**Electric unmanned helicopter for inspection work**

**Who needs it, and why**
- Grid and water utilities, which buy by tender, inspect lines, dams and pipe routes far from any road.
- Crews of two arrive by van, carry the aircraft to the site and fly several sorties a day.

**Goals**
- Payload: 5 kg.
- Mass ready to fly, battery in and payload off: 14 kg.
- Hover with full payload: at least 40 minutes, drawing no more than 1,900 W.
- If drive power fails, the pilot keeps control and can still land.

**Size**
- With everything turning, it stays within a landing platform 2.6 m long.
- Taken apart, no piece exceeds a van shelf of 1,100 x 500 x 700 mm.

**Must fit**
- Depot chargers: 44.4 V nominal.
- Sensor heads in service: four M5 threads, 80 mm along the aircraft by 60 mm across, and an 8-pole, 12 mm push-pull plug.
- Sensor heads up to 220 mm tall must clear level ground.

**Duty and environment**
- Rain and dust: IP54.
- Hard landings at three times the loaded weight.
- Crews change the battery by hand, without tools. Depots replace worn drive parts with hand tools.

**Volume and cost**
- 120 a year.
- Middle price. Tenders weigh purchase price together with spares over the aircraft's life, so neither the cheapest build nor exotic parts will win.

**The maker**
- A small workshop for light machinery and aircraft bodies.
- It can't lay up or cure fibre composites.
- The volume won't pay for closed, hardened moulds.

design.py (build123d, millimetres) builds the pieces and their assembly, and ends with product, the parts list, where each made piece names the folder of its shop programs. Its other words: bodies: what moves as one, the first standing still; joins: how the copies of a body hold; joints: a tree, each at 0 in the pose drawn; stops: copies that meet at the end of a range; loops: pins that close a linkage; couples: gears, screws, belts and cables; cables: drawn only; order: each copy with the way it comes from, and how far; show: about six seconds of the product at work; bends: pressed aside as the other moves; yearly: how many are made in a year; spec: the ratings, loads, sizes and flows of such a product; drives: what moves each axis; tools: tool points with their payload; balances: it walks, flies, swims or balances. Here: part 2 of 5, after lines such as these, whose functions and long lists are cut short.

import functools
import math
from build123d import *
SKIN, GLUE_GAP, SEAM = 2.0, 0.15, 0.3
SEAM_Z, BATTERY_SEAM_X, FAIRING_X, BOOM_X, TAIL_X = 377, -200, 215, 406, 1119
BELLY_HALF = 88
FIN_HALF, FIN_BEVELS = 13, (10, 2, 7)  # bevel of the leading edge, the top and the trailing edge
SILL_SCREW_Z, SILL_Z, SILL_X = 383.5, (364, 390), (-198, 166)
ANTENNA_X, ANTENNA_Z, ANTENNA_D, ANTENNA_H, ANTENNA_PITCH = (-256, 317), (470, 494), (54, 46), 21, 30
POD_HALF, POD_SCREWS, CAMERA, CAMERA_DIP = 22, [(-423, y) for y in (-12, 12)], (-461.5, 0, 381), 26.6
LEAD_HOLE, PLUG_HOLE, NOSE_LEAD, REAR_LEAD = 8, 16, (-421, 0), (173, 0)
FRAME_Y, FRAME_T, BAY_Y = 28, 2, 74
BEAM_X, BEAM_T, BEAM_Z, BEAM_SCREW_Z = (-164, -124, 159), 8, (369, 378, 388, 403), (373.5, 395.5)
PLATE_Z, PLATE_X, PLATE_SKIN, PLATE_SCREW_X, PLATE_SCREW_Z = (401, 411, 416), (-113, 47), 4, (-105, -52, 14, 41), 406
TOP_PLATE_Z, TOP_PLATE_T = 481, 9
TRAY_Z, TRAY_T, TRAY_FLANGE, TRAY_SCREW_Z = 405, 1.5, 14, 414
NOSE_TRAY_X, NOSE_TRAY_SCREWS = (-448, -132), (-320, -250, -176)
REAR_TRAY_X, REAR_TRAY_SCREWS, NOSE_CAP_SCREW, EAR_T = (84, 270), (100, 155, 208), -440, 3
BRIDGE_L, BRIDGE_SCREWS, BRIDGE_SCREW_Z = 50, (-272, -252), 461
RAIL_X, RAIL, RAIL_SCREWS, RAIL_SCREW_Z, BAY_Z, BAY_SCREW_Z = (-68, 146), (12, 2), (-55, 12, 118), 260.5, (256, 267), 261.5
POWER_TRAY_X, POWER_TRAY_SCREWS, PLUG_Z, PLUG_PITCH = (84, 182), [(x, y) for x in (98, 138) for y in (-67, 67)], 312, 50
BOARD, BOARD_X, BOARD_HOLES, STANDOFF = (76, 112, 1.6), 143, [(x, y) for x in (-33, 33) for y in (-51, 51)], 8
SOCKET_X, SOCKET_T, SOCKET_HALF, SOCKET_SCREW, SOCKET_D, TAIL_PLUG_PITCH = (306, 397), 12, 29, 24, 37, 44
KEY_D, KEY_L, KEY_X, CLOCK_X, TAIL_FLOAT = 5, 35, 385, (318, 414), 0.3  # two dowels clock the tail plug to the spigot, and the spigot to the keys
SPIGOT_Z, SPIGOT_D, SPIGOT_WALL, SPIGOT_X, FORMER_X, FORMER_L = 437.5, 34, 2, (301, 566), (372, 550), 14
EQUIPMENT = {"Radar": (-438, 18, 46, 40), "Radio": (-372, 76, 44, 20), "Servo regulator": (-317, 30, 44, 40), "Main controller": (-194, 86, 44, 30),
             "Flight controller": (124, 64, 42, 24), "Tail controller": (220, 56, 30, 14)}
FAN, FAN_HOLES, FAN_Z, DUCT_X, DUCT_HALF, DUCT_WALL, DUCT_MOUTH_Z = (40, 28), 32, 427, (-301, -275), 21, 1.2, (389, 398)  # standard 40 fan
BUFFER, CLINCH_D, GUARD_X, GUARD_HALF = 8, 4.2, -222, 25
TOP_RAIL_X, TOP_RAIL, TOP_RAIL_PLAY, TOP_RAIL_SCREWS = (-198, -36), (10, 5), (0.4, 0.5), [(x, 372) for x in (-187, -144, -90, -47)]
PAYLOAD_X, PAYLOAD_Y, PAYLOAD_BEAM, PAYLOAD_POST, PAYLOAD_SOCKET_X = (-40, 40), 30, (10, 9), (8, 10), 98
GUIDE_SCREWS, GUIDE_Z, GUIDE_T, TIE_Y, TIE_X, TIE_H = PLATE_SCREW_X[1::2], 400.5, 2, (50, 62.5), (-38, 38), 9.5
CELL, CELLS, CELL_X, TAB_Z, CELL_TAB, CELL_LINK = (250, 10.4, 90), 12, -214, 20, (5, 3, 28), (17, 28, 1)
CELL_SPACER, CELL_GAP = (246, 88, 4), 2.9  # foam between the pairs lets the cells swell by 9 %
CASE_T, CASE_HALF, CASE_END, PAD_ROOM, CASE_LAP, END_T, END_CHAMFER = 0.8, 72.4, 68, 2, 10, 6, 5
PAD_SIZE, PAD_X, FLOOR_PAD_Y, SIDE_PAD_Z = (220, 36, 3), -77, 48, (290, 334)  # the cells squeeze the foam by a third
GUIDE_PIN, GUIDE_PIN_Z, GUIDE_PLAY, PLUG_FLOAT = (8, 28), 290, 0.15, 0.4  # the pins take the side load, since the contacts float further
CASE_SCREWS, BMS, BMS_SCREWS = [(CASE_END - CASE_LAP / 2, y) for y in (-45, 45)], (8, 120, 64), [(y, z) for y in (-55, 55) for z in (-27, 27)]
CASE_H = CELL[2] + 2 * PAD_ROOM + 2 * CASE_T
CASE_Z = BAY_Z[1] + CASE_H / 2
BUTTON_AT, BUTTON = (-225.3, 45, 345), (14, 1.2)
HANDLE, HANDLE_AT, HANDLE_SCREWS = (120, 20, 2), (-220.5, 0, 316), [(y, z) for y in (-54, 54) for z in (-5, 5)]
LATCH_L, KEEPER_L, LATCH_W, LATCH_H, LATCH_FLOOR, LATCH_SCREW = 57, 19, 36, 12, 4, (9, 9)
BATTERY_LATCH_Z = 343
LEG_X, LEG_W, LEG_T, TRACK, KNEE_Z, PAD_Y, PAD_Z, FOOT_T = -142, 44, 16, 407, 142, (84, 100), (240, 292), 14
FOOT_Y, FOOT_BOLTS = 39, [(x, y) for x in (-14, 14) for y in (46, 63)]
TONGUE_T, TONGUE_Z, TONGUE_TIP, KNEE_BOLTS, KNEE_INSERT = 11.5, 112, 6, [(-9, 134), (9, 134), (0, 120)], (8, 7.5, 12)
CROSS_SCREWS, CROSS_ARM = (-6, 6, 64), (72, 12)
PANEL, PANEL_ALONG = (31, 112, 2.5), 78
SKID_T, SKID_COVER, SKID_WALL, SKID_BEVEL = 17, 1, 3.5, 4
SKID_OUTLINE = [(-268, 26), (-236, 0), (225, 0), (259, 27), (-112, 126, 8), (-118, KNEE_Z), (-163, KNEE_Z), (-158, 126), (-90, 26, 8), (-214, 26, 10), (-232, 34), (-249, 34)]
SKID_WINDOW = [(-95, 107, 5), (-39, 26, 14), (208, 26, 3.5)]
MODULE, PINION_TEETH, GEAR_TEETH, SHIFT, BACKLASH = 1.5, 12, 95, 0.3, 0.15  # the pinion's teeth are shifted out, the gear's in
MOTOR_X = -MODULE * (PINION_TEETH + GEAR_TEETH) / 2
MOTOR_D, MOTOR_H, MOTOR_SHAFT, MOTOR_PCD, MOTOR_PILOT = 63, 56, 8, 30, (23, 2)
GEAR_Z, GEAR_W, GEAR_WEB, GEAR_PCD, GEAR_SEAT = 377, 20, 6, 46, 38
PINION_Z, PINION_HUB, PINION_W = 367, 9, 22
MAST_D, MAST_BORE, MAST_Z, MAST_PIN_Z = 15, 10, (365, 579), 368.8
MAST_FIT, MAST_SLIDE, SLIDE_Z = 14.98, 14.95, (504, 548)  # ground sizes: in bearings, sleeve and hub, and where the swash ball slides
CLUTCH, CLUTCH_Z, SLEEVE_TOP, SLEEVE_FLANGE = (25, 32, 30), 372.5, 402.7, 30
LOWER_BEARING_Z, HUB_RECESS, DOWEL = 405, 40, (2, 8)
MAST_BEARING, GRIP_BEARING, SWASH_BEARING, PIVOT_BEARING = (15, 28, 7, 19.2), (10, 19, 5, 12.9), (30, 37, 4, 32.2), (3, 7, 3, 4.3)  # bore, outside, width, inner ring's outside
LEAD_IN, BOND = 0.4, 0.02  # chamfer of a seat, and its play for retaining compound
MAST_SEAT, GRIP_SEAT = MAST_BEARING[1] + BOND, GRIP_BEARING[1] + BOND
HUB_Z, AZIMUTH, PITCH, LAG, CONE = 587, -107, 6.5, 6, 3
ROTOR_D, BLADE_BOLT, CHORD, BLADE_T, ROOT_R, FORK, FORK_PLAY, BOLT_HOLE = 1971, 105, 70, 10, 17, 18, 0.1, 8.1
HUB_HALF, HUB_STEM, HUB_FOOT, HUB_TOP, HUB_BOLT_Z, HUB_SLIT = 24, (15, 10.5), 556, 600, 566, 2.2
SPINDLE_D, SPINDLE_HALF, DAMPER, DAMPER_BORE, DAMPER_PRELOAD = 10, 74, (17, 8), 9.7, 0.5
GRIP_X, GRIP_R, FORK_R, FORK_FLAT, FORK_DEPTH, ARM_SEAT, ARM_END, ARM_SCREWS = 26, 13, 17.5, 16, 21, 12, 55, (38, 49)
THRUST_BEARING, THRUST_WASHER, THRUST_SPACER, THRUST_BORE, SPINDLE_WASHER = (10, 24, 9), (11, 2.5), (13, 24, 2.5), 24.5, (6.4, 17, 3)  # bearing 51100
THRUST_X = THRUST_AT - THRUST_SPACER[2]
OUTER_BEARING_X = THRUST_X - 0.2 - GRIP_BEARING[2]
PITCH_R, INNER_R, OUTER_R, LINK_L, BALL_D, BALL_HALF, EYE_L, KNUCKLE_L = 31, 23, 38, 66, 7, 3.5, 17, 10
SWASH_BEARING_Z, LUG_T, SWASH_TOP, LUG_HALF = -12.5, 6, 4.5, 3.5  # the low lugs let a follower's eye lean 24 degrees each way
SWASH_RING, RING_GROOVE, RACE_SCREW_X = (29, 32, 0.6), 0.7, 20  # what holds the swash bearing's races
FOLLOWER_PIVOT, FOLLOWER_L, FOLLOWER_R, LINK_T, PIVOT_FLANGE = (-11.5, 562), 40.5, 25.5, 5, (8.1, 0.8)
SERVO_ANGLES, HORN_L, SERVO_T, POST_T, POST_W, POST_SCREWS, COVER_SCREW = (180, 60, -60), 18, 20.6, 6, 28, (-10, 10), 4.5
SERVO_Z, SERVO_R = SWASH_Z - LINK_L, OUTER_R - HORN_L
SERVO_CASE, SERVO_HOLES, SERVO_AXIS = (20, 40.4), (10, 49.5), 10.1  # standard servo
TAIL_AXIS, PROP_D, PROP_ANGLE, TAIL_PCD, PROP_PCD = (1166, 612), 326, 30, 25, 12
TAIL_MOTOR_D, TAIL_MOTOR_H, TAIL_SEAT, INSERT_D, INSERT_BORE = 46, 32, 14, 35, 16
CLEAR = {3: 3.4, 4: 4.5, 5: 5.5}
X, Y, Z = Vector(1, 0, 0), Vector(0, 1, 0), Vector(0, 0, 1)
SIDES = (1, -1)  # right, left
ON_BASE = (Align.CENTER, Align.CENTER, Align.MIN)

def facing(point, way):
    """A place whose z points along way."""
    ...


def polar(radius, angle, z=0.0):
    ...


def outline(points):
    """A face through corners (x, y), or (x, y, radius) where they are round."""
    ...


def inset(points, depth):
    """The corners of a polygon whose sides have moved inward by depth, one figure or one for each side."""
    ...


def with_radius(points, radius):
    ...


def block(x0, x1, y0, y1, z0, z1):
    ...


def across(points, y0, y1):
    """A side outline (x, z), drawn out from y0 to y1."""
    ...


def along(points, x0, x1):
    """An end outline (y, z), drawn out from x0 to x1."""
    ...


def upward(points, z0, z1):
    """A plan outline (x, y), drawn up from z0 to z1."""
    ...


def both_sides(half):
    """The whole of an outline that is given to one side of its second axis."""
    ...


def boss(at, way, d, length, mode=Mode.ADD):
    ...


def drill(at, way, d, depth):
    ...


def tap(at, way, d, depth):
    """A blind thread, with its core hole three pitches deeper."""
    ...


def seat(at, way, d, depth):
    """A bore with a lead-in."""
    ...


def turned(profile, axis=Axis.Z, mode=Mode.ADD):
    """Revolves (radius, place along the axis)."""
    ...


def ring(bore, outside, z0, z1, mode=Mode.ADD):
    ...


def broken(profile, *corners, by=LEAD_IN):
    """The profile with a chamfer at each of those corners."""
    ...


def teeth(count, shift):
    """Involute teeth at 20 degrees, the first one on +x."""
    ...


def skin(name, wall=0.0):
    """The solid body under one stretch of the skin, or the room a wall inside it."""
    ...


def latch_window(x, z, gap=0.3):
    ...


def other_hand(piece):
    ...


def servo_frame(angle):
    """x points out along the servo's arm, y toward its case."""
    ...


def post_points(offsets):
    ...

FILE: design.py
def make_cross_beam():
    low, step, shoulder, top = BEAM_Z
    ear = BELLY_HALF - 2 * SKIN - GLUE_GAP
    with BuildPart() as part:
        add(along(both_sides([(BAY_Y, low), (BAY_Y, step + 2, 1.6), (BAY_Y + 5, step + 2), (BAY_Y + 7, step), (ear, step), (ear, shoulder), (FRAME_Y + 5, shoulder), (FRAME_Y + 3, shoulder - 2), (FRAME_Y, shoulder - 2, 1.6), (FRAME_Y, top)]), -BEAM_T / 2, BEAM_T / 2))
        with BuildSketch(Plane.YZ):
            with Locations((0, 386)):
                RectangleRounded(26, 25, 5)
            with Locations((-39, 378), (39, 378)):
                SlotOverall(40, 10)
        extrude(amount=BEAM_T, both=True, mode=Mode.SUBTRACT)
        for side in SIDES:
            tap((0, side * BAY_Y, BEAM_SCREW_Z[0]), -Y * side, 4, 9.5)
            tap((0, side * FRAME_Y, BEAM_SCREW_Z[1]), -Y * side, 4, 9.5)
            tap((0, side * ear, SILL_SCREW_Z), -Y * side, 3, 7)
    return part.part


def make_crossmember():
    """Its arms lead the legs' turning moment into the bay plates."""
    (low, high), (reach, arm) = BAY_Z, CROSS_ARM
    half = [(-LEG_W / 2, BAY_Y), (reach, BAY_Y), (reach, BAY_Y - arm, 2), (LEG_W / 2, BAY_Y - arm, 5.2)]
    with BuildPart() as part:
        add(upward(half + [(p[0], -p[1], *p[2:]) for p in half[::-1]], low, high))
        with BuildSketch(Plane.XY.offset(low)):
            with Locations((0, -20), (0, 20)):
                RectangleRounded(LEG_W - 12, 35, 4)
            with Locations((0, -50), (0, 50)):
                RectangleRounded(16, 18, 4)
        extrude(amount=high - low, mode=Mode.SUBTRACT)
        for side in SIDES:
            for x, y in FOOT_BOLTS:
                drill((x, side * y, low), Z, 4, high - low)
            for x in CROSS_SCREWS[:2]:
                tap((x, side * BAY_Y, BAY_SCREW_Z), -Y * side, 4, 9.5)
            drill((CROSS_SCREWS[2], side * BAY_Y, BAY_SCREW_Z), -Y * side, 4, arm)
    return part.part


@functools.cache
def make_rail_right():
    size, wall = RAIL
    top = BAY_Z[1]
    with BuildPart() as part:
        add(along([(BAY_Y, top), (BAY_Y - size, top), (BAY_Y - size, top - wall), (BAY_Y - wall, top - wall), (BAY_Y - wall, top - size), (BAY_Y, top - size)], *RAIL_X))
        for x in RAIL_SCREWS:
            drill((x, BAY_Y, RAIL_SCREW_Z), -Y, CLINCH_D, wall)
        for x in PAYLOAD_X:
            drill((x, BAY_Y, RAIL_SCREW_Z), -Y, CLEAR[4], wall)
        for x, y in POWER_TRAY_SCREWS[1::2]:
            drill((x, y, top), -Z, CLINCH_D, wall)
    return part.part


def make_rail_left():
    return other_hand(make_rail_right())


@functools.cache
def make_top_rail_right():
    """Keeps the battery level and centred from the bay's mouth on."""
    (x0, x1), (width, thick), low = TOP_RAIL_X, TOP_RAIL, BAY_Z[1] + CASE_H + TOP_RAIL_PLAY[1]
    with BuildPart() as part:
        add(across([(x0, low + thick), (x0, low + thick - 2), (x0 + 8, low), (x1, low), (x1, low + thick)], BAY_Y - width, BAY_Y))
        add(across([(x0 + 8, low), (x0 + 14, low - 6), (x1, low - 6), (x1, low)], CASE_HALF + TOP_RAIL_PLAY[0], BAY_Y))
        for x, z in TOP_RAIL_SCREWS:
            add(across([(x - 4, low + 2), (x + 4, low + 2), (x + 4, z + 4, 3), (x - 4, z + 4, 3)], BAY_Y - width, BAY_Y))
            drill((x, BAY_Y, z), -Y, 2.3, width)
    return part.part


def make_top_rail_left():
    return other_hand(make_top_rail_right())


def make_payload_beam():
    """Two of them, ahead of the mast and behind it, carry the payload under the rotor."""
    (width, height), half = PAYLOAD_BEAM, BAY_Y - RAIL[1]
    with BuildPart() as part:
        Box(width, 2 * half, height)
        for side in SIDES:
            tap((0, side * half, 0), -Y * side, 4, 9.5)
            drill((0, side * PAYLOAD_Y, -height / 2), Z, 5, height)
    return part.part


def channel(x0, x1, half, height, thick):
    """A bent channel that stands on z = 0, open upward."""
    add(along(both_sides([(half, 0, 2 * thick), (half, height), (half - thick, height), (half - thick, thick, thick)][::-1])[::-1], x0, x1))


def unit_holes(name):
    """The four threads under a piece of equipment, about its middle."""
    length, width = EQUIPMENT[name][1:3]
    return [(x * (length / 2 - 5), y * (width / 2 - 5)) for x in SIDES for y in SIDES]


def tray(span, screws, units):
    channel(*span, FRAME_Y, TRAY_FLANGE, TRAY_T)
    for name in units:
        middle, length, width, _ = EQUIPMENT[name]
        for x, y in unit_holes(name):
            drill((middle + x, y, 0), Z, CLEAR[3], TRAY_T)
        if length > 40:
            with Locations((middle, 0, 0)):
                Box(length - 22, width - 6, 2 * TRAY_T, mode=Mode.SUBTRACT)
    for x in screws:
        for side in SIDES:
            drill((x, side * FRAME_Y, TRAY_SCREW_Z - TRAY_Z), -Y * side, CLINCH_D, TRAY_T)


NOSE_UNITS, REAR_UNITS = ("Radar", "Radio", "Servo regulator", "Main controller"), ("Flight controller", "Tail controller")


def make_nose_tray():
    with BuildPart() as part:
        tray(NOSE_TRAY_X, (NOSE_CAP_SCREW, *NOSE_TRAY_SCREWS), NOSE_UNITS)
        for x, y in POD_SCREWS:
            drill((x, y, 0), Z, CLINCH_D, TRAY_T)
        drill((*NOSE_LEAD, 0), Z, 10, TRAY_T)
        add(block(DUCT_X[0] - 0.2, DUCT_X[1] + 0.2, -DUCT_HALF - 0.2, DUCT_HALF + 0.2, 0, TRAY_T), mode=Mode.SUBTRACT)
    return part.part


FAN_SCREWS = [(side * FAN_HOLES / 2, side * FAN_HOLES / 2) for side in SIDES]


def make_air_duct():
    """The fan draws through it from under the nose, and blows aft over the main controller and the motor."""
    (x0, x1), half, wall, top = DUCT_X, DUCT_HALF, DUCT_WALL, FAN_Z + DUCT_HALF
    with BuildPart() as part:
        add(across([(x0, 385), (x1, 385), (x1, top), (x0, top, 12)], -half, half))
        add(block(x0, x1, -half - 3, half + 3, TRAY_Z + TRAY_T, TRAY_Z + 2 * TRAY_T))
        add(across([(x0 + wall, 380), (x1 - wall, 380), (x1 - wall, top - wall), (x0 + wall, top - wall, 12 - wall)], wall - half, half - wall), mode=Mode.SUBTRACT)
        add([block(x0, x1, y - wall / 2, y + wall / 2, 385, 399) for y in (-half / 2, 0, half / 2)])  # finger guard
        add(skin("cowl", SKIN + SEAM), mode=Mode.INTERSECT)
        drill((x1, 0, FAN_Z), -X, FAN[0] - 2, wall)
        for y, z in FAN_SCREWS:
            boss((x1, y, FAN_Z + z), -X, 8.5, 8)
            drill((x1, y, FAN_Z + z), -X, 4, 4.8)
            drill((x1, y, FAN_Z + z), -X, CLEAR[3], 8)
    return part.part


def make_rear_tray():
    with BuildPart() as part:
        tray(REAR_TRAY_X, REAR_TRAY_SCREWS, REAR_UNITS)
        with Locations(REAR_LEAD):
            Box(24, 40, 2 * TRAY_T, mode=Mode.SUBTRACT)
    return part.part


def make_antenna_bridge():
    with BuildPart() as part:
        channel(-BRIDGE_L / 2, BRIDGE_L / 2, FRAME_Y, TRAY_FLANGE, TRAY_T)
        for side in SIDES:
            drill((side * ANTENNA_PITCH / 2, 0, 0), Z, CLEAR[3], TRAY_T)
            for x in BRIDGE_SCREWS:
                drill((x - ANTENNA_X[0], side * FRAME_Y, ANTENNA_Z[0] - BRIDGE_SCREW_Z), -Y * side, CLINCH_D, TRAY_T)
        drill((0, -8, 0), Z, LEAD_HOLE, TRAY_T)
    return part.part


def guard_screws():
    return [(EQUIPMENT["Main controller"][0] + x, y) for x, y in unit_holes("Main controller") if x < 0]


def make_intake_guard():
    """Shuts the gap over the battery, so that the fan's air has to pass the motor. It hangs under the nose tray, upside down."""
    height, edge = TRAY_Z - BAY_Z[1] - CASE_H - 1, GUARD_X - 15
    with BuildPart() as part:
        add(across([(edge, 0), (GUARD_X, 0, 2 * TRAY_T), (GUARD_X, height), (GUARD_X - TRAY_T, height), (GUARD_X - TRAY_T, TRAY_T, TRAY_T), (edge, TRAY_T)], -GUARD_HALF, GUARD_HALF))
        for x, y in guard_screws():
            drill((x, y, 0), Z, CLEAR[3], TRAY_T)
    return part.part


PLUG_WALL_HALF, PLUG_WALL_H, PLUG_BODY = 34, 60, (38, 14)


def make_power_tray():
    x0, x1 = POWER_TRAY_X
    with BuildPart() as part:
        add(upward(with_radius([(x0 + 6, -CASE_HALF), (RAIL_X[1], -CASE_HALF), (x1, -58), (x1, 58), (RAIL_X[1], CASE_HALF), (x0 + 6, CASE_HALF)], 3), 0, TRAY_T))
        add(across([(x0 + 7, 0), (x0, 0, 2 * TRAY_T), (x0, PLUG_WALL_H), (x0 + TRAY_T, PLUG_WALL_H), (x0 + TRAY_T, TRAY_T, TRAY_T), (x0 + 7, TRAY_T)], -PLUG_WALL_HALF, PLUG_WALL_HALF))
        with Locations((BOARD_X, 0)):
            Box(54, 84, 2 * TRAY_T, mode=Mode.SUBTRACT)
        with Locations((x0, 0, PLUG_Z - BAY_Z[1])):
            Box(2 * TRAY_T, PLUG_BODY[0] + 0.6, PLUG_BODY[1] + 0.6, mode=Mode.SUBTRACT)
        for side in SIDES:
            drill((x0, side * PLUG_PITCH / 2, PLUG_Z - BAY_Z[1]), X, CLINCH_D, TRAY_T)
            drill((x0, side * PLUG_PITCH / 2, GUIDE_PIN_Z - BAY_Z[1]), X, GUIDE_PIN[0] + 2 * GUIDE_PLAY, TRAY_T)
        for x, y in POWER_TRAY_SCREWS:
            drill((x, y, 0), Z, CLEAR[3], TRAY_T)
        for x, y in BOARD_HOLES:
            drill((BOARD_X + x, y, 0), Z, CLINCH_D, TRAY_T)
        drill((PAYLOAD_SOCKET_X, 0, 0), Z, 12.2, TRAY_T)
    return part.part


def make_power_board():
    with BuildPart() as part:
        with BuildSketch():
            Rectangle(*BOARD[:2])
            with Locations(*BOARD_HOLES):
                Circle(1.6, mode=Mode.SUBTRACT)
        extrude(amount=BOARD[2])
    return part.part


def make_boom_socket():
    with BuildPart() as part:
        add(along(both_sides([(FRAME_Y, -SOCKET_HALF, 1), (FRAME_Y, SOCKET_HALF, 1)]), -SOCKET_T / 2, SOCKET_T / 2))
        seat((SOCKET_T / 2, 0, 0), -X, SOCKET_D + 0.1, SOCKET_T)
        for side in SIDES:
            drill((SOCKET_T / 2, 0, side * SOCKET_SCREW), -X, KEY_D + 0.2, SOCKET_T)
            drill((SOCKET_T / 2, side * TAIL_PLUG_PITCH / 2, 0), -X, 3, SOCKET_T)
            for way in SIDES:
                tap((0, side * FRAME_Y, way * SOCKET_SCREW), -Y * side, 3, 7)
                tap((0, side * FRAME_Y, way * LATCH_SCREW[1]), -Y * side, 3, 7)
    return part.part


def make_socket_tube():
    """Leads the boom's spigot from one socket to the other."""
    with BuildPart() as part:
        turned(SOCKET_PROFILE)
    return part.part


GUIDE_X = sum(GUIDE_SCREWS) / 2


def make_cable_guide():
    """A shelf beside the frame that keeps the cables off the main gear."""
    y, half = FRAME_Y + FRAME_T, GUIDE_SCREWS[1] - GUIDE_X
    with BuildPart() as part:
        add(upward([(-half - 5, y), (half + 5, y), (half + 5, TIE_Y[1], 4), (-half - 5, TIE_Y[1], 4)], 0, GUIDE_T))
        for side in SIDES:
            add(along([(y, 0), (y + GUIDE_T, 0), (y + GUIDE_T, 10), (y, 10)], side * half - 5, side * half + 5))
            drill((side * half, y, PLATE_SCREW_Z - GUIDE_Z), Y, CLEAR[3], GUIDE_T)
        for x in TIE_X:
            add(block(x - 2, x + 2, TIE_Y[0] - 2, TIE_Y[0], 0, GUIDE_T), mode=Mode.SUBTRACT)
        add(block(-30, 30, y + 4, TIE_Y[0] - 4, 0, GUIDE_T), mode=Mode.SUBTRACT)
    return part.part


def make_boom_spigot():
    with BuildPart() as part:
        turned(SPIGOT_PROFILE)
        for x in CLOCK_X:
            drill((0, 0, x - SPIGOT_X[0]), Y, DOWEL[0], SPIGOT_D)
    return part.part


SOCKET_L, SOCKET_BORE = SOCKET_X[1] - SOCKET_X[0] + SOCKET_T, SPIGOT_D + 0.2
SOCKET_PROFILE = broken([(SOCKET_BORE / 2, 0), (SOCKET_D / 2, 0), (SOCKET_D / 2, SOCKET_L), (SOCKET_BORE / 2, SOCKET_L)], 3, by=0.6)
SPIGOT_PROFILE = broken([(SPIGOT_D / 2 - SPIGOT_WALL, 0), (SPIGOT_D / 2, 0), (SPIGOT_D / 2, SPIGOT_X[1] - SPIGOT_X[0]), (SPIGOT_D / 2 - SPIGOT_WALL, SPIGOT_X[1] - SPIGOT_X[0])], 1, 2, by=0.8)
TAIL_INSERT_PROFILE = broken([(INSERT_BORE / 2, SKIN + GLUE_GAP - FIN_HALF), (INSERT_D / 2, SKIN + GLUE_GAP - FIN_HALF), (INSERT_D / 2, FIN_HALF - SKIN - GLUE_GAP), (INSERT_D / 2 - 1.2, FIN_HALF - SKIN - GLUE_GAP), (INSERT_D / 2 - 1.2, TAIL_SEAT), (INSERT_BORE / 2, TAIL_SEAT)], 1, 4)
TAIL_SCREW_SEAT = -7


def make_tail_insert():
    """Bonded between the fin's skins; it carries the motor"""
    with BuildPart() as part:
        turned(TAIL_INSERT_PROFILE)
        for k in range(4):
            drill(polar(TAIL_PCD / 2, 90 * k, -FIN_HALF), Z, CLEAR[3], FIN_HALF + TAIL_SEAT)
            drill(polar(TAIL_PCD / 2, 90 * k, -FIN_HALF), Z, 6, FIN_HALF + TAIL_SCREW_SEAT)
    return part.part


# ---- Battery
def case_spigot(x0, x1):
    y, z = CASE_HALF - CASE_T - GLUE_GAP, CASE_H / 2 - CASE_T - GLUE_GAP
    add(along(both_sides([(y, CASE_Z - z, 1.5), (y, CASE_Z + z, 1.5)]), x0, x1))


def cell_y(k):
    return (k - (CELLS - 1) / 2) * CELL[1] + (k // 2 - (CELLS - 2) / 4) * CELL_GAP


def cell_room(x0, x1):
    y, z = cell_y(CELLS - 1) + CELL[1] / 2 + 0.4, CELL[2] / 2 + 0.2
    add(block(x0, x1, -y, y, CASE_Z - z, CASE_Z + z), mode=Mode.SUBTRACT)


def make_battery_front():
    back, top, seat_y, case_top = BATTERY_SEAM_X - SEAM / 2, SEAM_Z - SEAM / 2, BAY_Y + FRAME_T, BAY_Z[1] + CASE_H
    with BuildPart() as part:
        add(skin("battery") & block(-260, back, -100, 100, 200, top))
        add(skin("battery", SKIN) & block(-260, back - 1.6, -100, 100, 200, case_top - 1.6), mode=Mode.SUBTRACT)
        notch = [(-260, GUARD_HALF + 4), (back - 6, GUARD_HALF + 4), (back, GUARD_HALF + 7)]  # passes the sensor pod and the intake guard
        add(upward(notch + [(x, -y) for x, y in notch[::-1]], case_top, top + 1), mode=Mode.SUBTRACT)
        for side in SIDES:
            add(skin("battery", SKIN) & block(-260, back - 1.6, side * (GUARD_HALF + 8), side * 100, case_top, top + 1), mode=Mode.SUBTRACT)
            add(skin("battery", 1) & block(back - KEEPER_L - 2, back, side * 66, side * 100, BATTERY_LATCH_Z - LATCH_W / 2 - 2, case_top))
        for way in SIDES:
            add(skin("battery", 1) & block(-260, CELL_X, -CASE_HALF, CASE_HALF, CASE_Z + way * 35, CASE_Z + way * 36.6))  # stop for the cells
        case_spigot(back - 1, BATTERY_SEAM_X + CASE_LAP)
        cell_room(CELL_X - 0.2, 0)
        add(block(CELL_X, 0, 60, CASE_HALF - CASE_T, PLUG_Z - 2, PLUG_Z + 2), mode=Mode.SUBTRACT)  # way for the button's lead
        for side in SIDES:
            add(across(latch_window(BATTERY_SEAM_X, BATTERY_LATCH_Z), side * seat_y, side * 100), mode=Mode.SUBTRACT)
            for way in SIDES:
                drill((BATTERY_SEAM_X - LATCH_SCREW[0], side * seat_y, BATTERY_LATCH_Z + way * LATCH_SCREW[1]), -Y * side, 4, 4.8)
        boss(BUTTON_AT, X, BUTTON[0] + 4, SKIN)
        drill(BUTTON_AT, -X, BUTTON[0] + 0.4, 5)
        drill(BUTTON_AT, X, 3, SKIN + 1)
        (x, _, z), half = HANDLE_AT, HANDLE[0] / 2 + 1
        add(skin("battery", 1) & block(-260, x + SKIN, -half - SKIN, half + SKIN, z - 18, z + 18))
        add(along(both_sides([(half, z - 16, 4), (half, z + 16, 4)]), -260, x), mode=Mode.SUBTRACT)  # recess for the handle
        for y, up in HANDLE_SCREWS:
            boss((x, y, z + up), X, 8.5, 6)
            drill((x, y, z + up), X, 4, 4.8)
    return part.part


BMS_X, PLUG_X = CASE_END - 8, CASE_END + END_T


def make_battery_end():
    wall = PLUG_X - SKIN
    with BuildPart() as part:
        add(along(both_sides([(CASE_HALF, CASE_Z - CASE_H / 2, 2), (CASE_HALF, CASE_Z + CASE_H / 2, 2)]), CASE_END, PLUG_X - END_CHAMFER))
        for x, less in ((PLUG_X - END_CHAMFER, 0), (PLUG_X, END_CHAMFER)):  # the chamfer finds the bay
            with BuildSketch(Plane.YZ.offset(x)), Locations((0, CASE_Z)):
                RectangleRounded(2 * (CASE_HALF - less), CASE_H - 2 * less, 2)
        loft()
        case_spigot(CASE_END - CASE_LAP, CASE_END)
        cell_room(0, CASE_END)
        add(along(both_sides([(CASE_HALF - END_CHAMFER, CASE_Z - CASE_H / 2 + END_CHAMFER), (CASE_HALF - END_CHAMFER, CASE_Z + CASE_H / 2 - END_CHAMFER)]), CASE_END, wall), mode=Mode.SUBTRACT)
        for way in SIDES:
            add(block(CELL_X + CELL[0] + 0.2, wall, -CASE_HALF + 4, CASE_HALF - 4, CASE_Z + way * 35, CASE_Z + way * 36.6))  # stop for the cells
        for y, z in BMS_SCREWS:
            boss((wall, y, CASE_Z + z), -X, 7, wall - BMS_X)
            drill((BMS_X, y, CASE_Z + z), X, 2.3, 10)
        for x, y in CASE_SCREWS:
            add(block(x - CASE_LAP / 2, CASE_END, y - 3.5, y + 3.5, CASE_Z + 36, CASE_Z + CELL[2] / 2 + 1))
            drill((x, y, CASE_Z + CASE_H / 2), -Z, 2.3, 11)
        for side in SIDES:
            boss((wall, side * PLUG_PITCH / 2, PLUG_Z), -X, 8, 6)
            add(block(wall - 6, wall, side * PLUG_PITCH / 2 - 1.5, side * PLUG_PITCH / 2 + 1.5, CASE_Z - 36, PLUG_Z))
            drill((PLUG_X, side * PLUG_PITCH / 2, PLUG_Z), -X, 2.3, 8)
            d, length = GUIDE_PIN  # meets the tray before the plug does, and holds this end down
            with Locations(facing((PLUG_X, side * PLUG_PITCH / 2, GUIDE_PIN_Z), X)):
                Cylinder(d / 2, length - 4, align=ON_BASE)
                with Locations((0, 0, length - 4)):
                    Cone(d / 2, d / 4, 4, align=ON_BASE)
        with Locations((wall, 0, PLUG_Z)):
            Box(6, PLUG_BODY[0] + 0.6, PLUG_BODY[1] + 0.6, mode=Mode.SUBTRACT)
    return part.part


CASE_X = (BATTERY_SEAM_X, CASE_END - GLUE_GAP)


def make_battery_shell():
    """The upper one's holes take the end's screws; the lower one's drain the case."""
    with BuildPart() as part:
        channel(*CASE_X, CASE_HALF, CASE_H / 2 - 0.05, CASE_T)
        for x, y in CASE_SCREWS:
            drill((x, y, 0), Z, 3.2, CASE_T)
    return part.part


def make_cell_pad():
    with BuildPart() as part:
        Box(*PAD_SIZE, align=ON_BASE)
    return part.part


def make_cell_spacer():
    with BuildPart() as part:
        Box(*CELL_SPACER, align=ON_BASE)
    return part.part


def make_cell_link():
    """Joins the tabs of two cells; the hole takes a balance lead."""
    with BuildPart() as part:
        with BuildSketch():
            RectangleRounded(*CELL_LINK[:2], 1.5)
            Circle(0.75, mode=Mode.SUBTRACT)
        extrude(amount=CELL_LINK[2])
    return part.part


# ---- Landing gear
LEG_FOOT_Z = BAY_Z[0] - FOOT_T
LEG_SLOPE = math.degrees(math.atan2(PAD_Z[0] - KNEE_Z - 4, TRACK / 2 - PAD_Y[1]))
PANEL_PLACE = Pos(0, PAD_Y[1], PAD_Z[0]) * Rot(-LEG_SLOPE, 0, 0) * Pos(0, PANEL_ALONG, 0)
PANEL_RECESS = (LEG_W - 4, PANEL[1] + 8, 4.2)
FOOT_SEAT_Z, SKID_Y = LEG_FOOT_Z + 4.5, TRACK / 2 - SKID_T
TONGUE_Y = (SKID_Y - SKID_COVER - TONGUE_T, SKID_Y - SKID_COVER)


def tongue_waste(side):
    """The tongue tapers, to stay behind the skid."""
    return across([(side * x, *rest) for x, *rest in ((TONGUE_TIP - 3.5, TONGUE_Z - 6), (32, TONGUE_Z - 6), (32, KNEE_Z), (LEG_W / 2 + 1.5, KNEE_Z))], TONGUE_Y[0] - 1, TONGUE_Y[1] + 1)


def make_leg():
    """It stands on the skid's top, and its tongue is bolted to the skid's inner face."""
    run = 1 / math.tan(math.radians(LEG_SLOPE))
    knee = TRACK / 2 + 4 * run - LEG_T / math.sin(math.radians(LEG_SLOPE))
    with BuildPart() as part:
        add(along([(FOOT_Y, BAY_Z[0]), (PAD_Y[0], BAY_Z[0], 6.5), (PAD_Y[0], PAD_Z[1]), (PAD_Y[1], PAD_Z[1], 3), (PAD_Y[1], PAD_Z[0], 6.5), (TRACK / 2, KNEE_Z + 4, 3), (TRACK / 2, KNEE_Z), (TONGUE_Y[1], KNEE_Z),
                   (TONGUE_Y[1], TONGUE_Z), (TONGUE_Y[0], TONGUE_Z, 3), (TONGUE_Y[0], KNEE_Z + (knee - TONGUE_Y[0]) / run, 6.5), (knee - (LEG_FOOT_Z - KNEE_Z) * run, LEG_FOOT_Z, 6.5), (FOOT_Y, LEG_FOOT_Z, 2)], -LEG_W / 2, LEG_W / 2))
        with BuildSketch(Plane(PANEL_PLACE)):
            RectangleRounded(*PANEL_RECESS)
        extrude(amount=-PANEL[2], mode=Mode.SUBTRACT)
        for x, y in FOOT_BOLTS:
            drill((x, y, LEG_FOOT_Z - 3), Z, CLEAR[4], FOOT_T + 3)
            drill((x, y, FOOT_SEAT_Z), -Z, 8, 8)
        add([tongue_waste(side) for side in SIDES], mode=Mode.SUBTRACT)
        for x, z in KNEE_BOLTS:
            drill((x, TONGUE_Y[0], z), Y, CLEAR[5], TONGUE_T)
    return part.part


def make_leg_panel():
    with BuildPart() as part:
        with BuildSketch():
            RectangleRounded(*PANEL[:2], 2)
        extrude(amount=PANEL[2])
    return part.part


def skid_face():
    return (outline(SKID_OUTLINE) - outline(SKID_WINDOW)).face()


def skid_pockets():
    """Hollows in the runner, the lower leg and the brace."""
    return [[(-236, SKID_WALL + 1), (205, SKID_WALL + 1), (205, 25 - SKID_WALL), (-236, 25 - SKID_WALL)], [(-136, 102), (-84, 26), (-45, 26), (-98, 102)], [(-86, 115.2), (-87.7, 108.9), (170, 40.1), (171.7, 46.4)]]


@functools.cache
def make_skid_left():
    """Skid, lower leg and brace in one, with the outer face on top."""
    with BuildPart() as part:
        with BuildSketch():
            add(skid_face())
        extrude(amount=SKID_T)
        chamfer(part.faces().sort_by(Axis.Z)[-1].edges(), SKID_BEVEL)
        for pocket in skid_pockets():
            add(upward(with_radius(pocket, 3.1), 0, SKID_T - SKID_WALL), mode=Mode.SUBTRACT)
        for x, z in KNEE_BOLTS:
            drill((LEG_X + x, z, 0), Z, KNEE_INSERT[1], KNEE_INSERT[2] + 1)
    return part.part


def make_skid_right():
    with BuildPart() as part:
        add(make_skid_left().mirror(Plane.XY))
    return part.part


def make_skid_cover():
    with BuildPart() as part:
        with BuildSketch():
            add(skid_face())
            with Locations(*[(LEG_X + x, z) for x, z in KNEE_BOLTS]):
                Circle(CLEAR[5] / 2, mode=Mode.SUBTRACT)
        extrude(amount=SKID_COVER)
    return part.part


# ---- Main drive
MOTOR_SCREWS = [Vector(MOTOR_X, 0) + polar(MOTOR_PCD / 2, 90 * k) for k in range(4)]


def make_main_plate():
    low, step, top = PLATE_Z
    floor = top - PLATE_SKIN
    (x0, x1), y = PLATE_X, FRAME_Y
    with BuildPart() as part:
        add(upward(with_radius([(x0, -y), (x1, -y), (x1, y), (x0, y)], 2), low, top))
        add(upward([(-30, y - 1), (-30, y), (-19, y, 5), (-8, 47, 3), (4, 40, 3), (-1, y, 5), (10, y), (10, y - 1)], step, top))  # under the right servo's post
        with BuildSketch(Plane.XY.offset(low)):
            add(outline(with_radius([(-110, -16), (-99, -16), (-99, -25), (-58, -25), (-58, -16), (-46, -16), (-46, -25), (-37, -25), (-37, -16), (-22.5, -16),
                                     (-22.5, 25), (-46, 25), (-46, 16), (-58, 16), (-58, 25), (-99, 25), (-99, 16), (-110, 16)], 3.2)))
        extrude(amount=floor - low, mode=Mode.SUBTRACT)
        drill((0, 0, low), Z, HUB_RECESS, LOWER_BEARING_Z - low)
        seat((0, 0, LOWER_BEARING_Z), Z, MAST_SEAT, MAST_BEARING[2])
        drill((0, 0, low), Z, MAST_BEARING[1] - 4, top - low)
        drill((MOTOR_X, 0, low), Z, MOTOR_PILOT[0], top - low)  # centres the motor, and passes its pinion
        for p in MOTOR_SCREWS:
            drill(p + Z * low, Z, CLEAR[4], top - low)
        for offsets, d in ((POST_SCREWS, CLEAR[3]), ([0], DOWEL[0])):
            for p in post_points(offsets):
                drill(p + Z * low, Z, d, top - low)
                drill(p + Z * low, Z, 6, floor - low)
        for x in PLATE_SCREW_X:
            for side in SIDES:
                tap((x, side * y, PLATE_SCREW_Z), -Y * side, 3, 7)
    return part.part


def make_top_plate():
    lobe = [(SERVO_R + POST_W / 2, SERVO_T - 2, 2), (SERVO_R + POST_W / 2, SERVO_T + POST_T + 2, 3), (SERVO_R - POST_W / 2 - 1, SERVO_T + POST_T + 2, 3)]
    lobe = [(21, 6, 6)] + lobe
    plan = [(*tuple((servo_frame(a) * Pos(r, t)).position)[:2], radius) for a in sorted(SERVO_ANGLES) for r, t, radius in lobe]
    with BuildPart() as part:
        add(upward(plan, 0, TOP_PLATE_T))
        seat((0, 0, TOP_PLATE_T), -Z, MAST_SEAT, MAST_BEARING[2])
        drill((0, 0, 0), Z, MAST_BEARING[1] - 4, TOP_PLATE_T)
        for p in post_points(POST_SCREWS):
            drill(p, Z, CLEAR[3], TOP_PLATE_T)
            drill(p + Z * PLATE_SKIN, Z, 6, TOP_PLATE_T)
        for offset, d in ((0, DOWEL[0]), (COVER_SCREW, 3)):
            for p in post_points([offset]):
                drill(p, Z, d, TOP_PLATE_T)
    return part.part


EAR_HOLES = [(r * SERVO_HOLES[0] / 2, z * SERVO_HOLES[1] / 2 - SERVO_AXIS) for r in SIDES for z in SIDES]


def make_servo_post():
    """About the servo's output; its face for the servo's ears is y = 0."""
    low, top = PLATE_Z[2] - SERVO_Z, TOP_PLATE_Z - SERVO_Z
    with BuildPart() as part:
        add(block(-POST_W / 2, POST_W / 2, 0, POST_T, low, top))
        with BuildSketch(Plane.XZ):
            with Locations((0, -SERVO_AXIS)):
                RectangleRounded(SERVO_CASE[0] + 0.6, SERVO_CASE[1] + 0.6, 1.6)
        extrude(amount=-POST_T, mode=Mode.SUBTRACT)
        for x, z in EAR_HOLES:
            drill((x, 0, z), Y, 3, POST_T)
        for x in POST_SCREWS:
            tap((x, POST_T / 2, low), Z, 3, 7)
            tap((x, POST_T / 2, top), -Z, 3, 7)
        for z, way in ((low, Z), (top, -Z)):  # dowels bring the two mast bearings into line
            drill((0, POST_T / 2, z), way, DOWEL[0], DOWEL[1] / 2 + 0.5)
    return part.part

MAST_L = MAST_Z[1] - MAST_Z[0]
MAST_PROFILE = broken([(MAST_BORE / 2, 0), (MAST_FIT / 2, 0), (MAST_FIT / 2, MAST_L), (MAST_BORE / 2, MAST_L)], 1, 2, by=0.8)
SLEEVE_PROFILE = broken([(MAST_D / 2, 0), (SLEEVE_FLANGE / 2, 0), (SLEEVE_FLANGE / 2, CLUTCH_Z - MAST_Z[0]), (CLUTCH[0] / 2, CLUTCH_Z - MAST_Z[0]), (CLUTCH[0] / 2, SLEEVE_TOP - MAST_Z[0]), (MAST_D / 2, SLEEVE_TOP - MAST_Z[0])], 0, 1, 3, 4, 5)
SHOULDER_R = MAST_BEARING[3] / 2 - 0.3
LIFT_RING_PROFILE = [(MAST_D / 2 + 0.05, 0), (SLEEVE_FLANGE / 2, 0), (SLEEVE_FLANGE / 2, 1.5), (SHOULDER_R, 1.5), (SHOULDER_R, LOWER_BEARING_Z - SLEEVE_TOP), (MAST_D / 2 + 0.05, LOWER_BEARING_Z - SLEEVE_TOP)]
COLLAR_H, COLLAR_R, COLLAR_SCREW_Z = 7, 12.5, 3.9
COLLAR_PROFILE = broken([(MAST_D / 2 + 0.02, 0), (SHOULDER_R, 0), (SHOULDER_R, 0.8), (COLLAR_R, 0.8), (COLLAR_R, COLLAR_H), (MAST_D / 2 + 0.02, COLLAR_H)], 0, 4, 5)
FLANGE_Z, FLANGE_T, FLANGE_D = GEAR_Z + GEAR_WEB - CLUTCH_Z, 12, 54  # the flange backs the clutch's cup over its rollers
GEAR_HUB_PROFILE = broken([(CLUTCH[1] / 2 - 0.02, 0), (GEAR_SEAT / 2 - 0.02, 0), (GEAR_SEAT / 2 - 0.02, FLANGE_Z), (FLANGE_D / 2, FLANGE_Z), (FLANGE_D / 2, FLANGE_Z + FLANGE_T), (GEAR_SEAT / 2, FLANGE_Z + FLANGE_T), (GEAR_SEAT / 2, CLUTCH[2]), (CLUTCH[1] / 2 - 0.02, CLUTCH[2])], 0, 1, 7)
PINION_HUB_R, PINION_TIP = MODULE * (PINION_TEETH / 2 - 1.25 + SHIFT) - 0.075, MODULE * (PINION_TEETH / 2 + 1 + SHIFT)
PINION_PROFILE = broken([((MOTOR_SHAFT + BOND) / 2, 0), (PINION_HUB_R, 0), (PINION_HUB_R, PINION_HUB), (PINION_TIP, PINION_HUB), (PINION_TIP, PINION_HUB + PINION_W), ((MOTOR_SHAFT + BOND) / 2, PINION_HUB + PINION_W)], 0, 1, 5)


def make_mast():
    with BuildPart() as part:
        turned(MAST_PROFILE)
        ring(MAST_SLIDE, MAST_D + 1, *(z - MAST_Z[0] for z in SLIDE_Z), Mode.SUBTRACT)
        drill((0, -MAST_D, MAST_PIN_Z - MAST_Z[0]), Y, 4, 2 * MAST_D)
        drill((-MAST_D, 0, HUB_BOLT_Z - MAST_Z[0]), X, 4.1, 2 * MAST_D)
    return part.part


def make_clutch_sleeve():
    with BuildPart() as part:
        turned(SLEEVE_PROFILE)
        drill((0, -SLEEVE_FLANGE, MAST_PIN_Z - MAST_Z[0]), Y, 4, 2 * SLEEVE_FLANGE)
    return part.part


def make_lift_ring():
    with BuildPart() as part:
        turned(LIFT_RING_PROFILE)
    return part.part


def make_mast_collar():
    with BuildPart() as part:
        turned(COLLAR_PROFILE)
        for side in SIDES:
            drill((0, 0, COLLAR_SCREW_Z), X * side, 3, COLLAR_R + 1)
    return part.part


def make_gear_hub():
    with BuildPart() as part:
        turned(GEAR_HUB_PROFILE)
        for k in range(6):
            tap(polar(GEAR_PCD / 2, 60 * k, FLANGE_Z), Z, 3, 7)
    return part.part


GEAR_TIP, GEAR_RIM = MODULE * (GEAR_TEETH / 2 + 1 - SHIFT), 62
GEAR_WINDOW = (44.5, 30)  # pitch radius and diameter
GEAR_PROFILE = [(GEAR_SEAT / 2, 0), (GEAR_TIP, 0), (GEAR_TIP, GEAR_W), (GEAR_RIM, GEAR_W), (GEAR_RIM, GEAR_WEB), (GEAR_SEAT / 2, GEAR_WEB)]


def make_main_gear():
    with BuildPart() as part:
        with BuildSketch():
            add(teeth(GEAR_TEETH, -SHIFT))
            with PolarLocations(GEAR_WINDOW[0], 6, 30):
                Circle(GEAR_WINDOW[1] / 2, mode=Mode.SUBTRACT)
            with PolarLocations(GEAR_PCD / 2, 6):
                Circle(CLEAR[3] / 2, mode=Mode.SUBTRACT)
            Circle(GEAR_SEAT / 2, mode=Mode.SUBTRACT)
        extrude(amount=GEAR_W)
        drill((0, 0, GEAR_WEB), Z, 2 * GEAR_RIM, GEAR_W)
    return part.part


def make_pinion():
    with BuildPart() as part:
        with BuildSketch():
            add(teeth(PINION_TEETH, SHIFT))
        extrude(amount=PINION_HUB + PINION_W)
        revolve(Plane.XZ * outline(PINION_PROFILE), Axis.Z, mode=Mode.INTERSECT)
        drill((0, 0, PINION_HUB / 2), -Y, 4, PINION_HUB_R + 1)
    return part.part


# ---- Swashplate, about the middle of its ball
SWASH_BALL = (15, 26, 22, 6)  # spherical plain bearing GE15: bore, outside, ball, half width
STUB_R, BALL_SEAT_R, CUP_R, RACE_TOP = (SWASH_BEARING[0] - BOND) / 2, (SWASH_BALL[1] + BOND) / 2, (SWASH_BEARING[1] + BOND) / 2, SWASH_BEARING_Z + SWASH_BEARING[2]
STUB_END = SWASH_BEARING_Z - 2
INNER_PROFILE = broken([(BALL_SEAT_R, STUB_END), (STUB_R, STUB_END), (STUB_R, RACE_TOP), (16, RACE_TOP), (16, -LUG_HALF), (30, -LUG_HALF), (30, LUG_HALF), (19.5, LUG_HALF), (17.5, SWASH_TOP + 1),
                        (12, SWASH_TOP + 1), (12, SWASH_TOP), (BALL_SEAT_R, SWASH_TOP)], 0, 1)
OUTER_FOOT, OUTER_RIM = SWASH_BEARING_Z - 1.5, 21.5
OUTER_PROFILE = broken([(17.5, OUTER_FOOT), (24.5, OUTER_FOOT), (OUTER_R + 6, -2.5), (OUTER_R + 6, SWASH_TOP), (OUTER_R - 4.5, SWASH_TOP), (OUTER_R - 4.5, -2), (26, RACE_TOP),
                        (CUP_R, RACE_TOP), (CUP_R, SWASH_BEARING_Z), (17.5, SWASH_BEARING_Z)], 7)
RACE_SCREWS = [(servo_frame(angle) * Pos(RACE_SCREW_X, BALL_HALF + LUG_T / 2, RACE_TOP)).position for angle in SERVO_ANGLES]


def make_turning_ring():
    pad, lug = FOLLOWER_R - BALL_HALF, BALL_HALF + LUG_T
    half = [(pad, 5, 1), (13, 16.6, 6), (-BALL_HALF, 16.6, 2.6), (-BALL_HALF, INNER_R + 4, 2), (-lug, INNER_R + 4, 2), (-lug, 17, 3), (-pad, 5, 1)]
    with BuildPart() as part:
        turned(INNER_PROFILE)
        ring(SWASH_RING[0], SWASH_RING[1], SWASH_BEARING_Z - RING_GROOVE, SWASH_BEARING_Z, Mode.SUBTRACT)
        add(upward(half + [(-x, -y, r) for x, y, r in half], -20, 10), mode=Mode.INTERSECT)
        for side in SIDES:
            drill((side * pad, 0, 0), -X * side, 3, pad - 10)
            drill((side * BALL_HALF, -side * INNER_R, 0), X * side, 3, LUG_T)
    return part.part


def make_fixed_ring():
    with BuildPart() as part:
        with BuildSketch(Plane.XY.offset(-20)) as plan:
            Circle(OUTER_RIM)
            with PolarLocations(0, 3, SERVO_ANGLES[1]):
                with Locations((OUTER_R - 8, BALL_HALF + LUG_T / 2)):
                    Rectangle(32, LUG_T)
            fillet([v for v in plan.vertices() if math.hypot(v.X, v.Y) < OUTER_RIM + 1], 3.2)
        extrude(amount=30)
        revolve(Plane.XZ * outline(OUTER_PROFILE), Axis.Z, mode=Mode.INTERSECT)
        for angle in SERVO_ANGLES:
            place = servo_frame(angle) * Pos(OUTER_R, BALL_HALF)
            drill(place.position, place.y_axis.direction, 3, LUG_T)
        for p in RACE_SCREWS:
            drill(p, -Z, 3, RACE_TOP - OUTER_FOOT)
    return part.part


def pivot_eye(length, tail):
    """An eye for two flanged bearings about y, with a tail along -z."""
    with BuildSketch(Plane.XZ) as eye:
        Circle(5.5)
        with Locations((0, -length / 2)):
            Rectangle(tail, length)
        fillet([v for v in eye.vertices() if -5.6 < v.Y < -1], 2.6)
    extrude(eye.sketch, amount=LINK_T / 2, both=True)
    drill((0, -LINK_T, 0), Y, PIVOT_BEARING[1] + BOND, 2 * LINK_T)


def make_knuckle():
    """Upper end of a follower's link."""
    with BuildPart() as part:
        pivot_eye(KNUCKLE_L, 6)
        drill((0, 0, -KNUCKLE_L), Z, 3, KNUCKLE_L)
    return part.part


def make_guide_link():
    """The front link is hinged on its servo arm, and so keeps the fixed ring from turning."""
    with BuildPart() as part:
        pivot_eye(LINK_L - EYE_L, 6)
        tap((0, 0, EYE_L - LINK_L), Z, 3, 6)
    return part.part


FOLLOWER_Y = HUB_STEM[1] + BALL_HALF


def make_follower_arm():
    with BuildPart() as part:
        pivot_eye(FOLLOWER_L, 7)
        boss((0, LINK_T / 2, -FOLLOWER_L), -Y, 7, LINK_T / 2 + HUB_STEM[1])
        drill((0, LINK_T / 2, -FOLLOWER_L), -Y, 3, LINK_T / 2 + HUB_STEM[1])
    return part.part


# ---- Rotor head, about the middle of the spindle; x runs along a blade, whose leading edge is at -y
def hub_slit():
    """The hub's bolt draws it shut on the mast"""
    foot, end, half = HUB_FOOT - HUB_Z - 3, MAST_Z[1] - HUB_Z - 0.5, HUB_SLIT / 2
    return across([(-half, foot), (half, foot), (half, end, half - 0.05), (-half, end, half - 0.05)], -GRIP_R - 1, GRIP_R + 1)


def make_hub():
    (long, wide), foot, top = HUB_STEM, HUB_FOOT - HUB_Z, HUB_TOP - HUB_Z
    with BuildPart() as part:
        add(along(both_sides([(wide, foot), (wide, -10, 6.5), (GRIP_R, -5.5, 8), (GRIP_R, 7, 6), (7, top, 3)]), -HUB_HALF, HUB_HALF))
        for side in SIDES:
            add(block(side * long, side * (HUB_HALF + 1), -20, 20, foot, -GRIP_R), mode=Mode.SUBTRACT)
            seat((side * HUB_HALF, 0, 0), -X * side, *DAMPER)
            tap((side * FOLLOWER_PIVOT[0], side * wide, FOLLOWER_PIVOT[1] - HUB_Z), -Y * side, 3, 7)
        drill((-HUB_HALF, 0, 0), X, SPINDLE_D + 2, 2 * HUB_HALF)
        seat((0, 0, foot), Z, MAST_D, MAST_Z[1] - HUB_FOOT)
        add(hub_slit(), mode=Mode.SUBTRACT)
        drill((-long, 0, HUB_BOLT_Z - HUB_Z), X, 4.1, 2 * long)
        drill((0, 0, top), -Z, 3, top)
    return part.part


BUTTON_PROFILE = [(1.7, 0), (14, 0), (14, 2), (9, 4), (3.2, 4), (3.2, 2), (1.7, 2)]
SPINDLE_PROFILE = broken([(0, -SPINDLE_HALF), (SPINDLE_D / 2, -SPINDLE_HALF), (SPINDLE_D / 2, SPINDLE_HALF), (0, SPINDLE_HALF)], 1, 2)
SPINDLE_THREAD = 16.5
SPACER_PROFILE = [(SPINDLE_D / 2 + 0.05, 0), (DAMPER[0] / 2 - 0.5, 0), (DAMPER[0] / 2 - 0.5, 1.5), (6.25, 1.5), (6.25, GRIP_X - HUB_HALF), (SPINDLE_D / 2 + 0.05, GRIP_X - HUB_HALF)]
GRIP_END = BLADE_BOLT + FORK_R + 1
GRIP_PROFILE = broken([(GRIP_SEAT / 2, GRIP_X), (GRIP_R, GRIP_X), (GRIP_R, ARM_END + 2), (GRIP_R + 2, ARM_END + 6), (FORK_R, BLADE_BOLT - FORK_DEPTH - 2), (FORK_R, GRIP_END), (THRUST_BORE / 2, GRIP_END), (THRUST_BORE / 2, THRUST_X),
                       (GRIP_SEAT / 2, THRUST_X), (GRIP_SEAT / 2, OUTER_BEARING_X), (7, OUTER_BEARING_X), (7, GRIP_X + GRIP_BEARING[2]), (GRIP_SEAT / 2, GRIP_X + GRIP_BEARING[2])], 0, 1, 8)
FORK_PLACE = Pos(BLADE_BOLT, 0, 0) * Rot(0, -CONE, 0)
BUSH_D, BUSH_FLANGE, BUSH_END, BUSH_TOP = 14, 28, 0.2, (FORK - FORK_PLAY) / 2  # the spigots stop short of each other, so that the flanges clamp the blade
BUSH_PROFILE = broken([(BOLT_HOLE / 2, BUSH_END), (BUSH_D / 2 - 0.05, BUSH_END), (BUSH_D / 2 - 0.05, BLADE_T / 2), (BUSH_FLANGE / 2, BLADE_T / 2), (BUSH_FLANGE / 2, BUSH_TOP), (BOLT_HOLE / 2, BUSH_TOP)], 1, 4)


def make_head_button():
    with BuildPart() as part:
        turned(BUTTON_PROFILE)
    return part.part


def make_spindle():
    with BuildPart() as part:
        turned(SPINDLE_PROFILE)
        for side in SIDES:
            tap((0, 0, side * SPINDLE_HALF), -Z * side, 6, SPINDLE_THREAD)
    return part.part


def make_damper_spacer():
    with BuildPart() as part:
        turned(SPACER_PROFILE)
    return part.part


def arm_flat():
    return block(GRIP_X - 6, ARM_END + 2, -ARM_SEAT, -20, -14, 14)


def fork_slot():
    return FORK_PLACE * across([(-FORK_DEPTH, -FORK / 2, 4.2), (24, -FORK / 2), (24, FORK / 2), (-FORK_DEPTH, FORK / 2, 4.2)], -20, 20)


def fork_flat(side):
    return FORK_PLACE * block(-FORK_DEPTH, 24, -16, 16, side * FORK_FLAT, side * 20)


def make_grip():
    with BuildPart() as part:
        turned(GRIP_PROFILE, Axis.X)
        add([arm_flat(), fork_slot(), fork_flat(1), fork_flat(-1)], mode=Mode.SUBTRACT)
        with BuildSketch(Plane(FORK_PLACE)):
            with Locations((15, 0)):
                Rectangle(30, 40)
            Circle(FORK_R - 0.5, mode=Mode.SUBTRACT)
        extrude(amount=20, both=True, mode=Mode.SUBTRACT)
        drill((FORK_PLACE * Pos(0, 0, -20)).position, FORK_PLACE.z_axis.direction, BOLT_HOLE, 40)
        for x in ARM_SCREWS:
            drill((x, -ARM_SEAT, 0), Y, 3, ARM_SEAT)
    return part.part


ARM_T = 5


def make_pitch_arm():
    with BuildPart() as part:
        add(upward([(ARM_END, -ARM_SEAT), (29, -ARM_SEAT, 2), (BALL_HALF + 3, 5 - PITCH_R, 6), (BALL_HALF, 4 - PITCH_R, 1), (BALL_HALF, -PITCH_R - 4, 1), (BALL_HALF + 8, -PITCH_R - 4, 3), (16, 3 - PITCH_R, 6), (32, -ARM_SEAT - ARM_T, 4), (ARM_END, -ARM_SEAT - ARM_T, 2)], -4.5, 4.5))
        for x in ARM_SCREWS:
            drill((x, -ARM_SEAT, 0), -Y, CLEAR[3], ARM_T)
        drill((BALL_HALF, -PITCH_R, 0), X, 3, 16)
    return part.part


def make_root_bush():
    with BuildPart() as part:
        turned(BUSH_PROFILE)
    return part.part


BLADE_L = ROTOR_D / 2 - BLADE_BOLT
# Along the blade: x, leading edge, end of the nose's underside, nose's height, crest from and to, where the back turns down, trailing edge, thickness, trailing edge's thickness
BLADE_ROWS = [(30, -ROOT_R, 0.3 - ROOT_R, 0.3, 0.3 - ROOT_R, ROOT_R - 0.6, ROOT_R - 0.3, ROOT_R, BLADE_T, BLADE_T - 0.2),
              (130, -20, -17, 2.4, -6, -4, 12, CHORD - 20, 7.6, 0.6),
              (820, -20, -17, 2.4, -6, -4, 12, CHORD - 20, 7.6, 0.6),
              (BLADE_L, -6, -3, 2.2, 5, 7, 22, CHORD - 20, 5.8, 0.6)]
# A steel bar in the nose and channels behind it (from y, to y, depth) bring the section's centre of mass to 27 % of the chord. A bonded cover closes them
NOSE_BAR, NOSE_BAR_AT, BAR_GAP = (490, 9, 4), (566, -12.3), 0.1
BLADE_CHANNELS, CHANNEL_X, BLADE_RECESS, BLADE_COVER_T = [(-6.7, 5, 6.4), (6, 15, 5.3), (16, 25, 3.9), (26, 36, 2.1)], (140, 814), (134, 820, -16.9, 38.5), 0.8
RECESS_DEPTH = BLADE_COVER_T + BAR_GAP


def blade_patch(x0, x1, y0, y1):
    return with_radius([(x0, y0), (x1, y0), (x1, y1), (x0, y1)], 4.2)


def blade_hollows():
    """The cover's recess, the bar's groove and the channels: outline and depth."""
    (length, width, thick), (x, y) = NOSE_BAR, NOSE_BAR_AT
    groove = blade_patch(x - length / 2 - 4, x + length / 2 + 4, y - width / 2 - BAR_GAP, y + width / 2 + BAR_GAP)
    return [(blade_patch(*BLADE_RECESS), RECESS_DEPTH), (groove, RECESS_DEPTH + thick + BAR_GAP)] + [(blade_patch(*CHANNEL_X, y0, y1), depth) for y0, y1, depth in BLADE_CHANNELS]


def blade_curves(row):
    """Control points of a flat-bottomed aerofoil: under the nose, over the nose, crest, back. The section is"""
    x, lead, flat, nose, crest, fall, bend, trail, thick, edge = row
    curves = [[(flat, 0), (lead, 0), (lead, nose)], [(lead, nose), (lead, nose + 0.55 * (thick - nose)), (lead + 0.4 * (crest - lead), thick), (crest, thick)], [(crest, thick), (fall, thick)], [(fall, thick), (bend, thick), (trail, edge)]]
    return [[Vector(x, y, z - BLADE_T / 2) for y, z in curve] for curve in curves]


def make_main_blade():
    wires = []
    for row in BLADE_ROWS:
        curves = blade_curves(row)
        heel = Vector(row[0], row[7], -BLADE_T / 2)
        wires.append(Wire([Edge.make_bezier(*c) if len(c) > 2 else Edge.make_line(*c) for c in curves] + [Edge.make_line(curves[-1][-1], heel), Edge.make_line(heel, curves[0][0])]))
    with BuildPart() as part:
        with BuildSketch():
            Circle(ROOT_R)
            with Locations((BLADE_ROWS[0][0] / 2, 0)):
                Rectangle(BLADE_ROWS[0][0], 2 * ROOT_R)
        extrude(amount=BLADE_T / 2, both=True)
        add(Solid.make_loft(wires, ruled=True))
        drill((0, 0, -BLADE_T), Z, BUSH_D, 2 * BLADE_T)
        for corners, depth in blade_hollows():
            add(upward(corners, -BLADE_T, depth - BLADE_T / 2), mode=Mode.SUBTRACT)
    return part.part


def make_nose_bar():
    with BuildPart() as part:
        Box(*NOSE_BAR, align=ON_BASE)
    return part.part


def make_blade_cover():
    with BuildPart() as part:
        add(upward(with_radius(inset(blade_patch(*BLADE_RECESS), GLUE_GAP), 4.2), 0, BLADE_COVER_T))
    return part.part


# ---- Bought parts
CAP_HEADS, BUTTON_HEADS, KEYS = {3: 5.5, 4: 7, 5: 8.5, 6: 10, 8: 13}, {3: (5.7, 1.65), 4: (7.6, 2.2)}, {3: 2.5, 4: 3, 5: 4, 6: 5, 8: 5}
LOCK_NUTS = {3: (5.5, 2.4, 4), 4: (7, 3.2, 5), 8: (13, 6.8, 9.2)}
BLADE_BOLT_L, BLADE_SHANK, LOW_HEAD = 43, 31, 5
SERVO_EAR, SERVO_TOP, SERVO_BOTTOM, SPLINE = 2.5, 10, 26.7, (5.9, 5.2, 9)  # standard servo, 25 teeth
PIVOT_INSET = LINK_T / 2 + PIVOT_FLANGE[1] - PIVOT_BEARING[2]  # half of the spacer between two inner rings
PROP_HUB, FLANGE = (24, 7), 3
PROP_ROWS = [(9, 14, 4.5, 10), (35, 18, 4, 20), (65, 20, 3.4, 17), (105, 18, 2.6, 13), (140, 14, 1.8, 10), (159, 9, 1.2, 9), (PROP_D / 2, 3, 0.8, 9)]  # radius, chord, thickness, twist


def hexagon(across_flats, z0, z1, mode=Mode.ADD):
    add(upward([tuple(polar(across_flats / math.sqrt(3), 60 * k))[:2] for k in range(6)], z0, z1), mode=mode)


def make_ring(bore, outside, width):
    with BuildPart() as part:
        ring(bore, outside, 0, width)
    return part.part


def inner_ring(bearing):
    return make_ring(bearing[0], bearing[3], bearing[2])


def outer_ring(bearing):
    return make_ring(bearing[3] + 0.1, bearing[1], bearing[2])


def make_freewheel():
    bore, outside, width = CLUTCH
    with BuildPart() as part:
        turned(broken([(bore / 2, 0), (outside / 2, 0), (outside / 2, width), (bore / 2, width)], 0, 3, by=0.6))
    return part.part


SPRING_PIN_D = 4  # nominal diameter: that of the drilled hole
SPRING_PIN_L = 30  # length
SPRING_PIN_WALL = 0.8  # wall thickness
SPRING_PIN_CHAMFER = 0.75  # length of the tapered ends
SPRING_PIN_SLOT = 0.48  # slot width, fitted
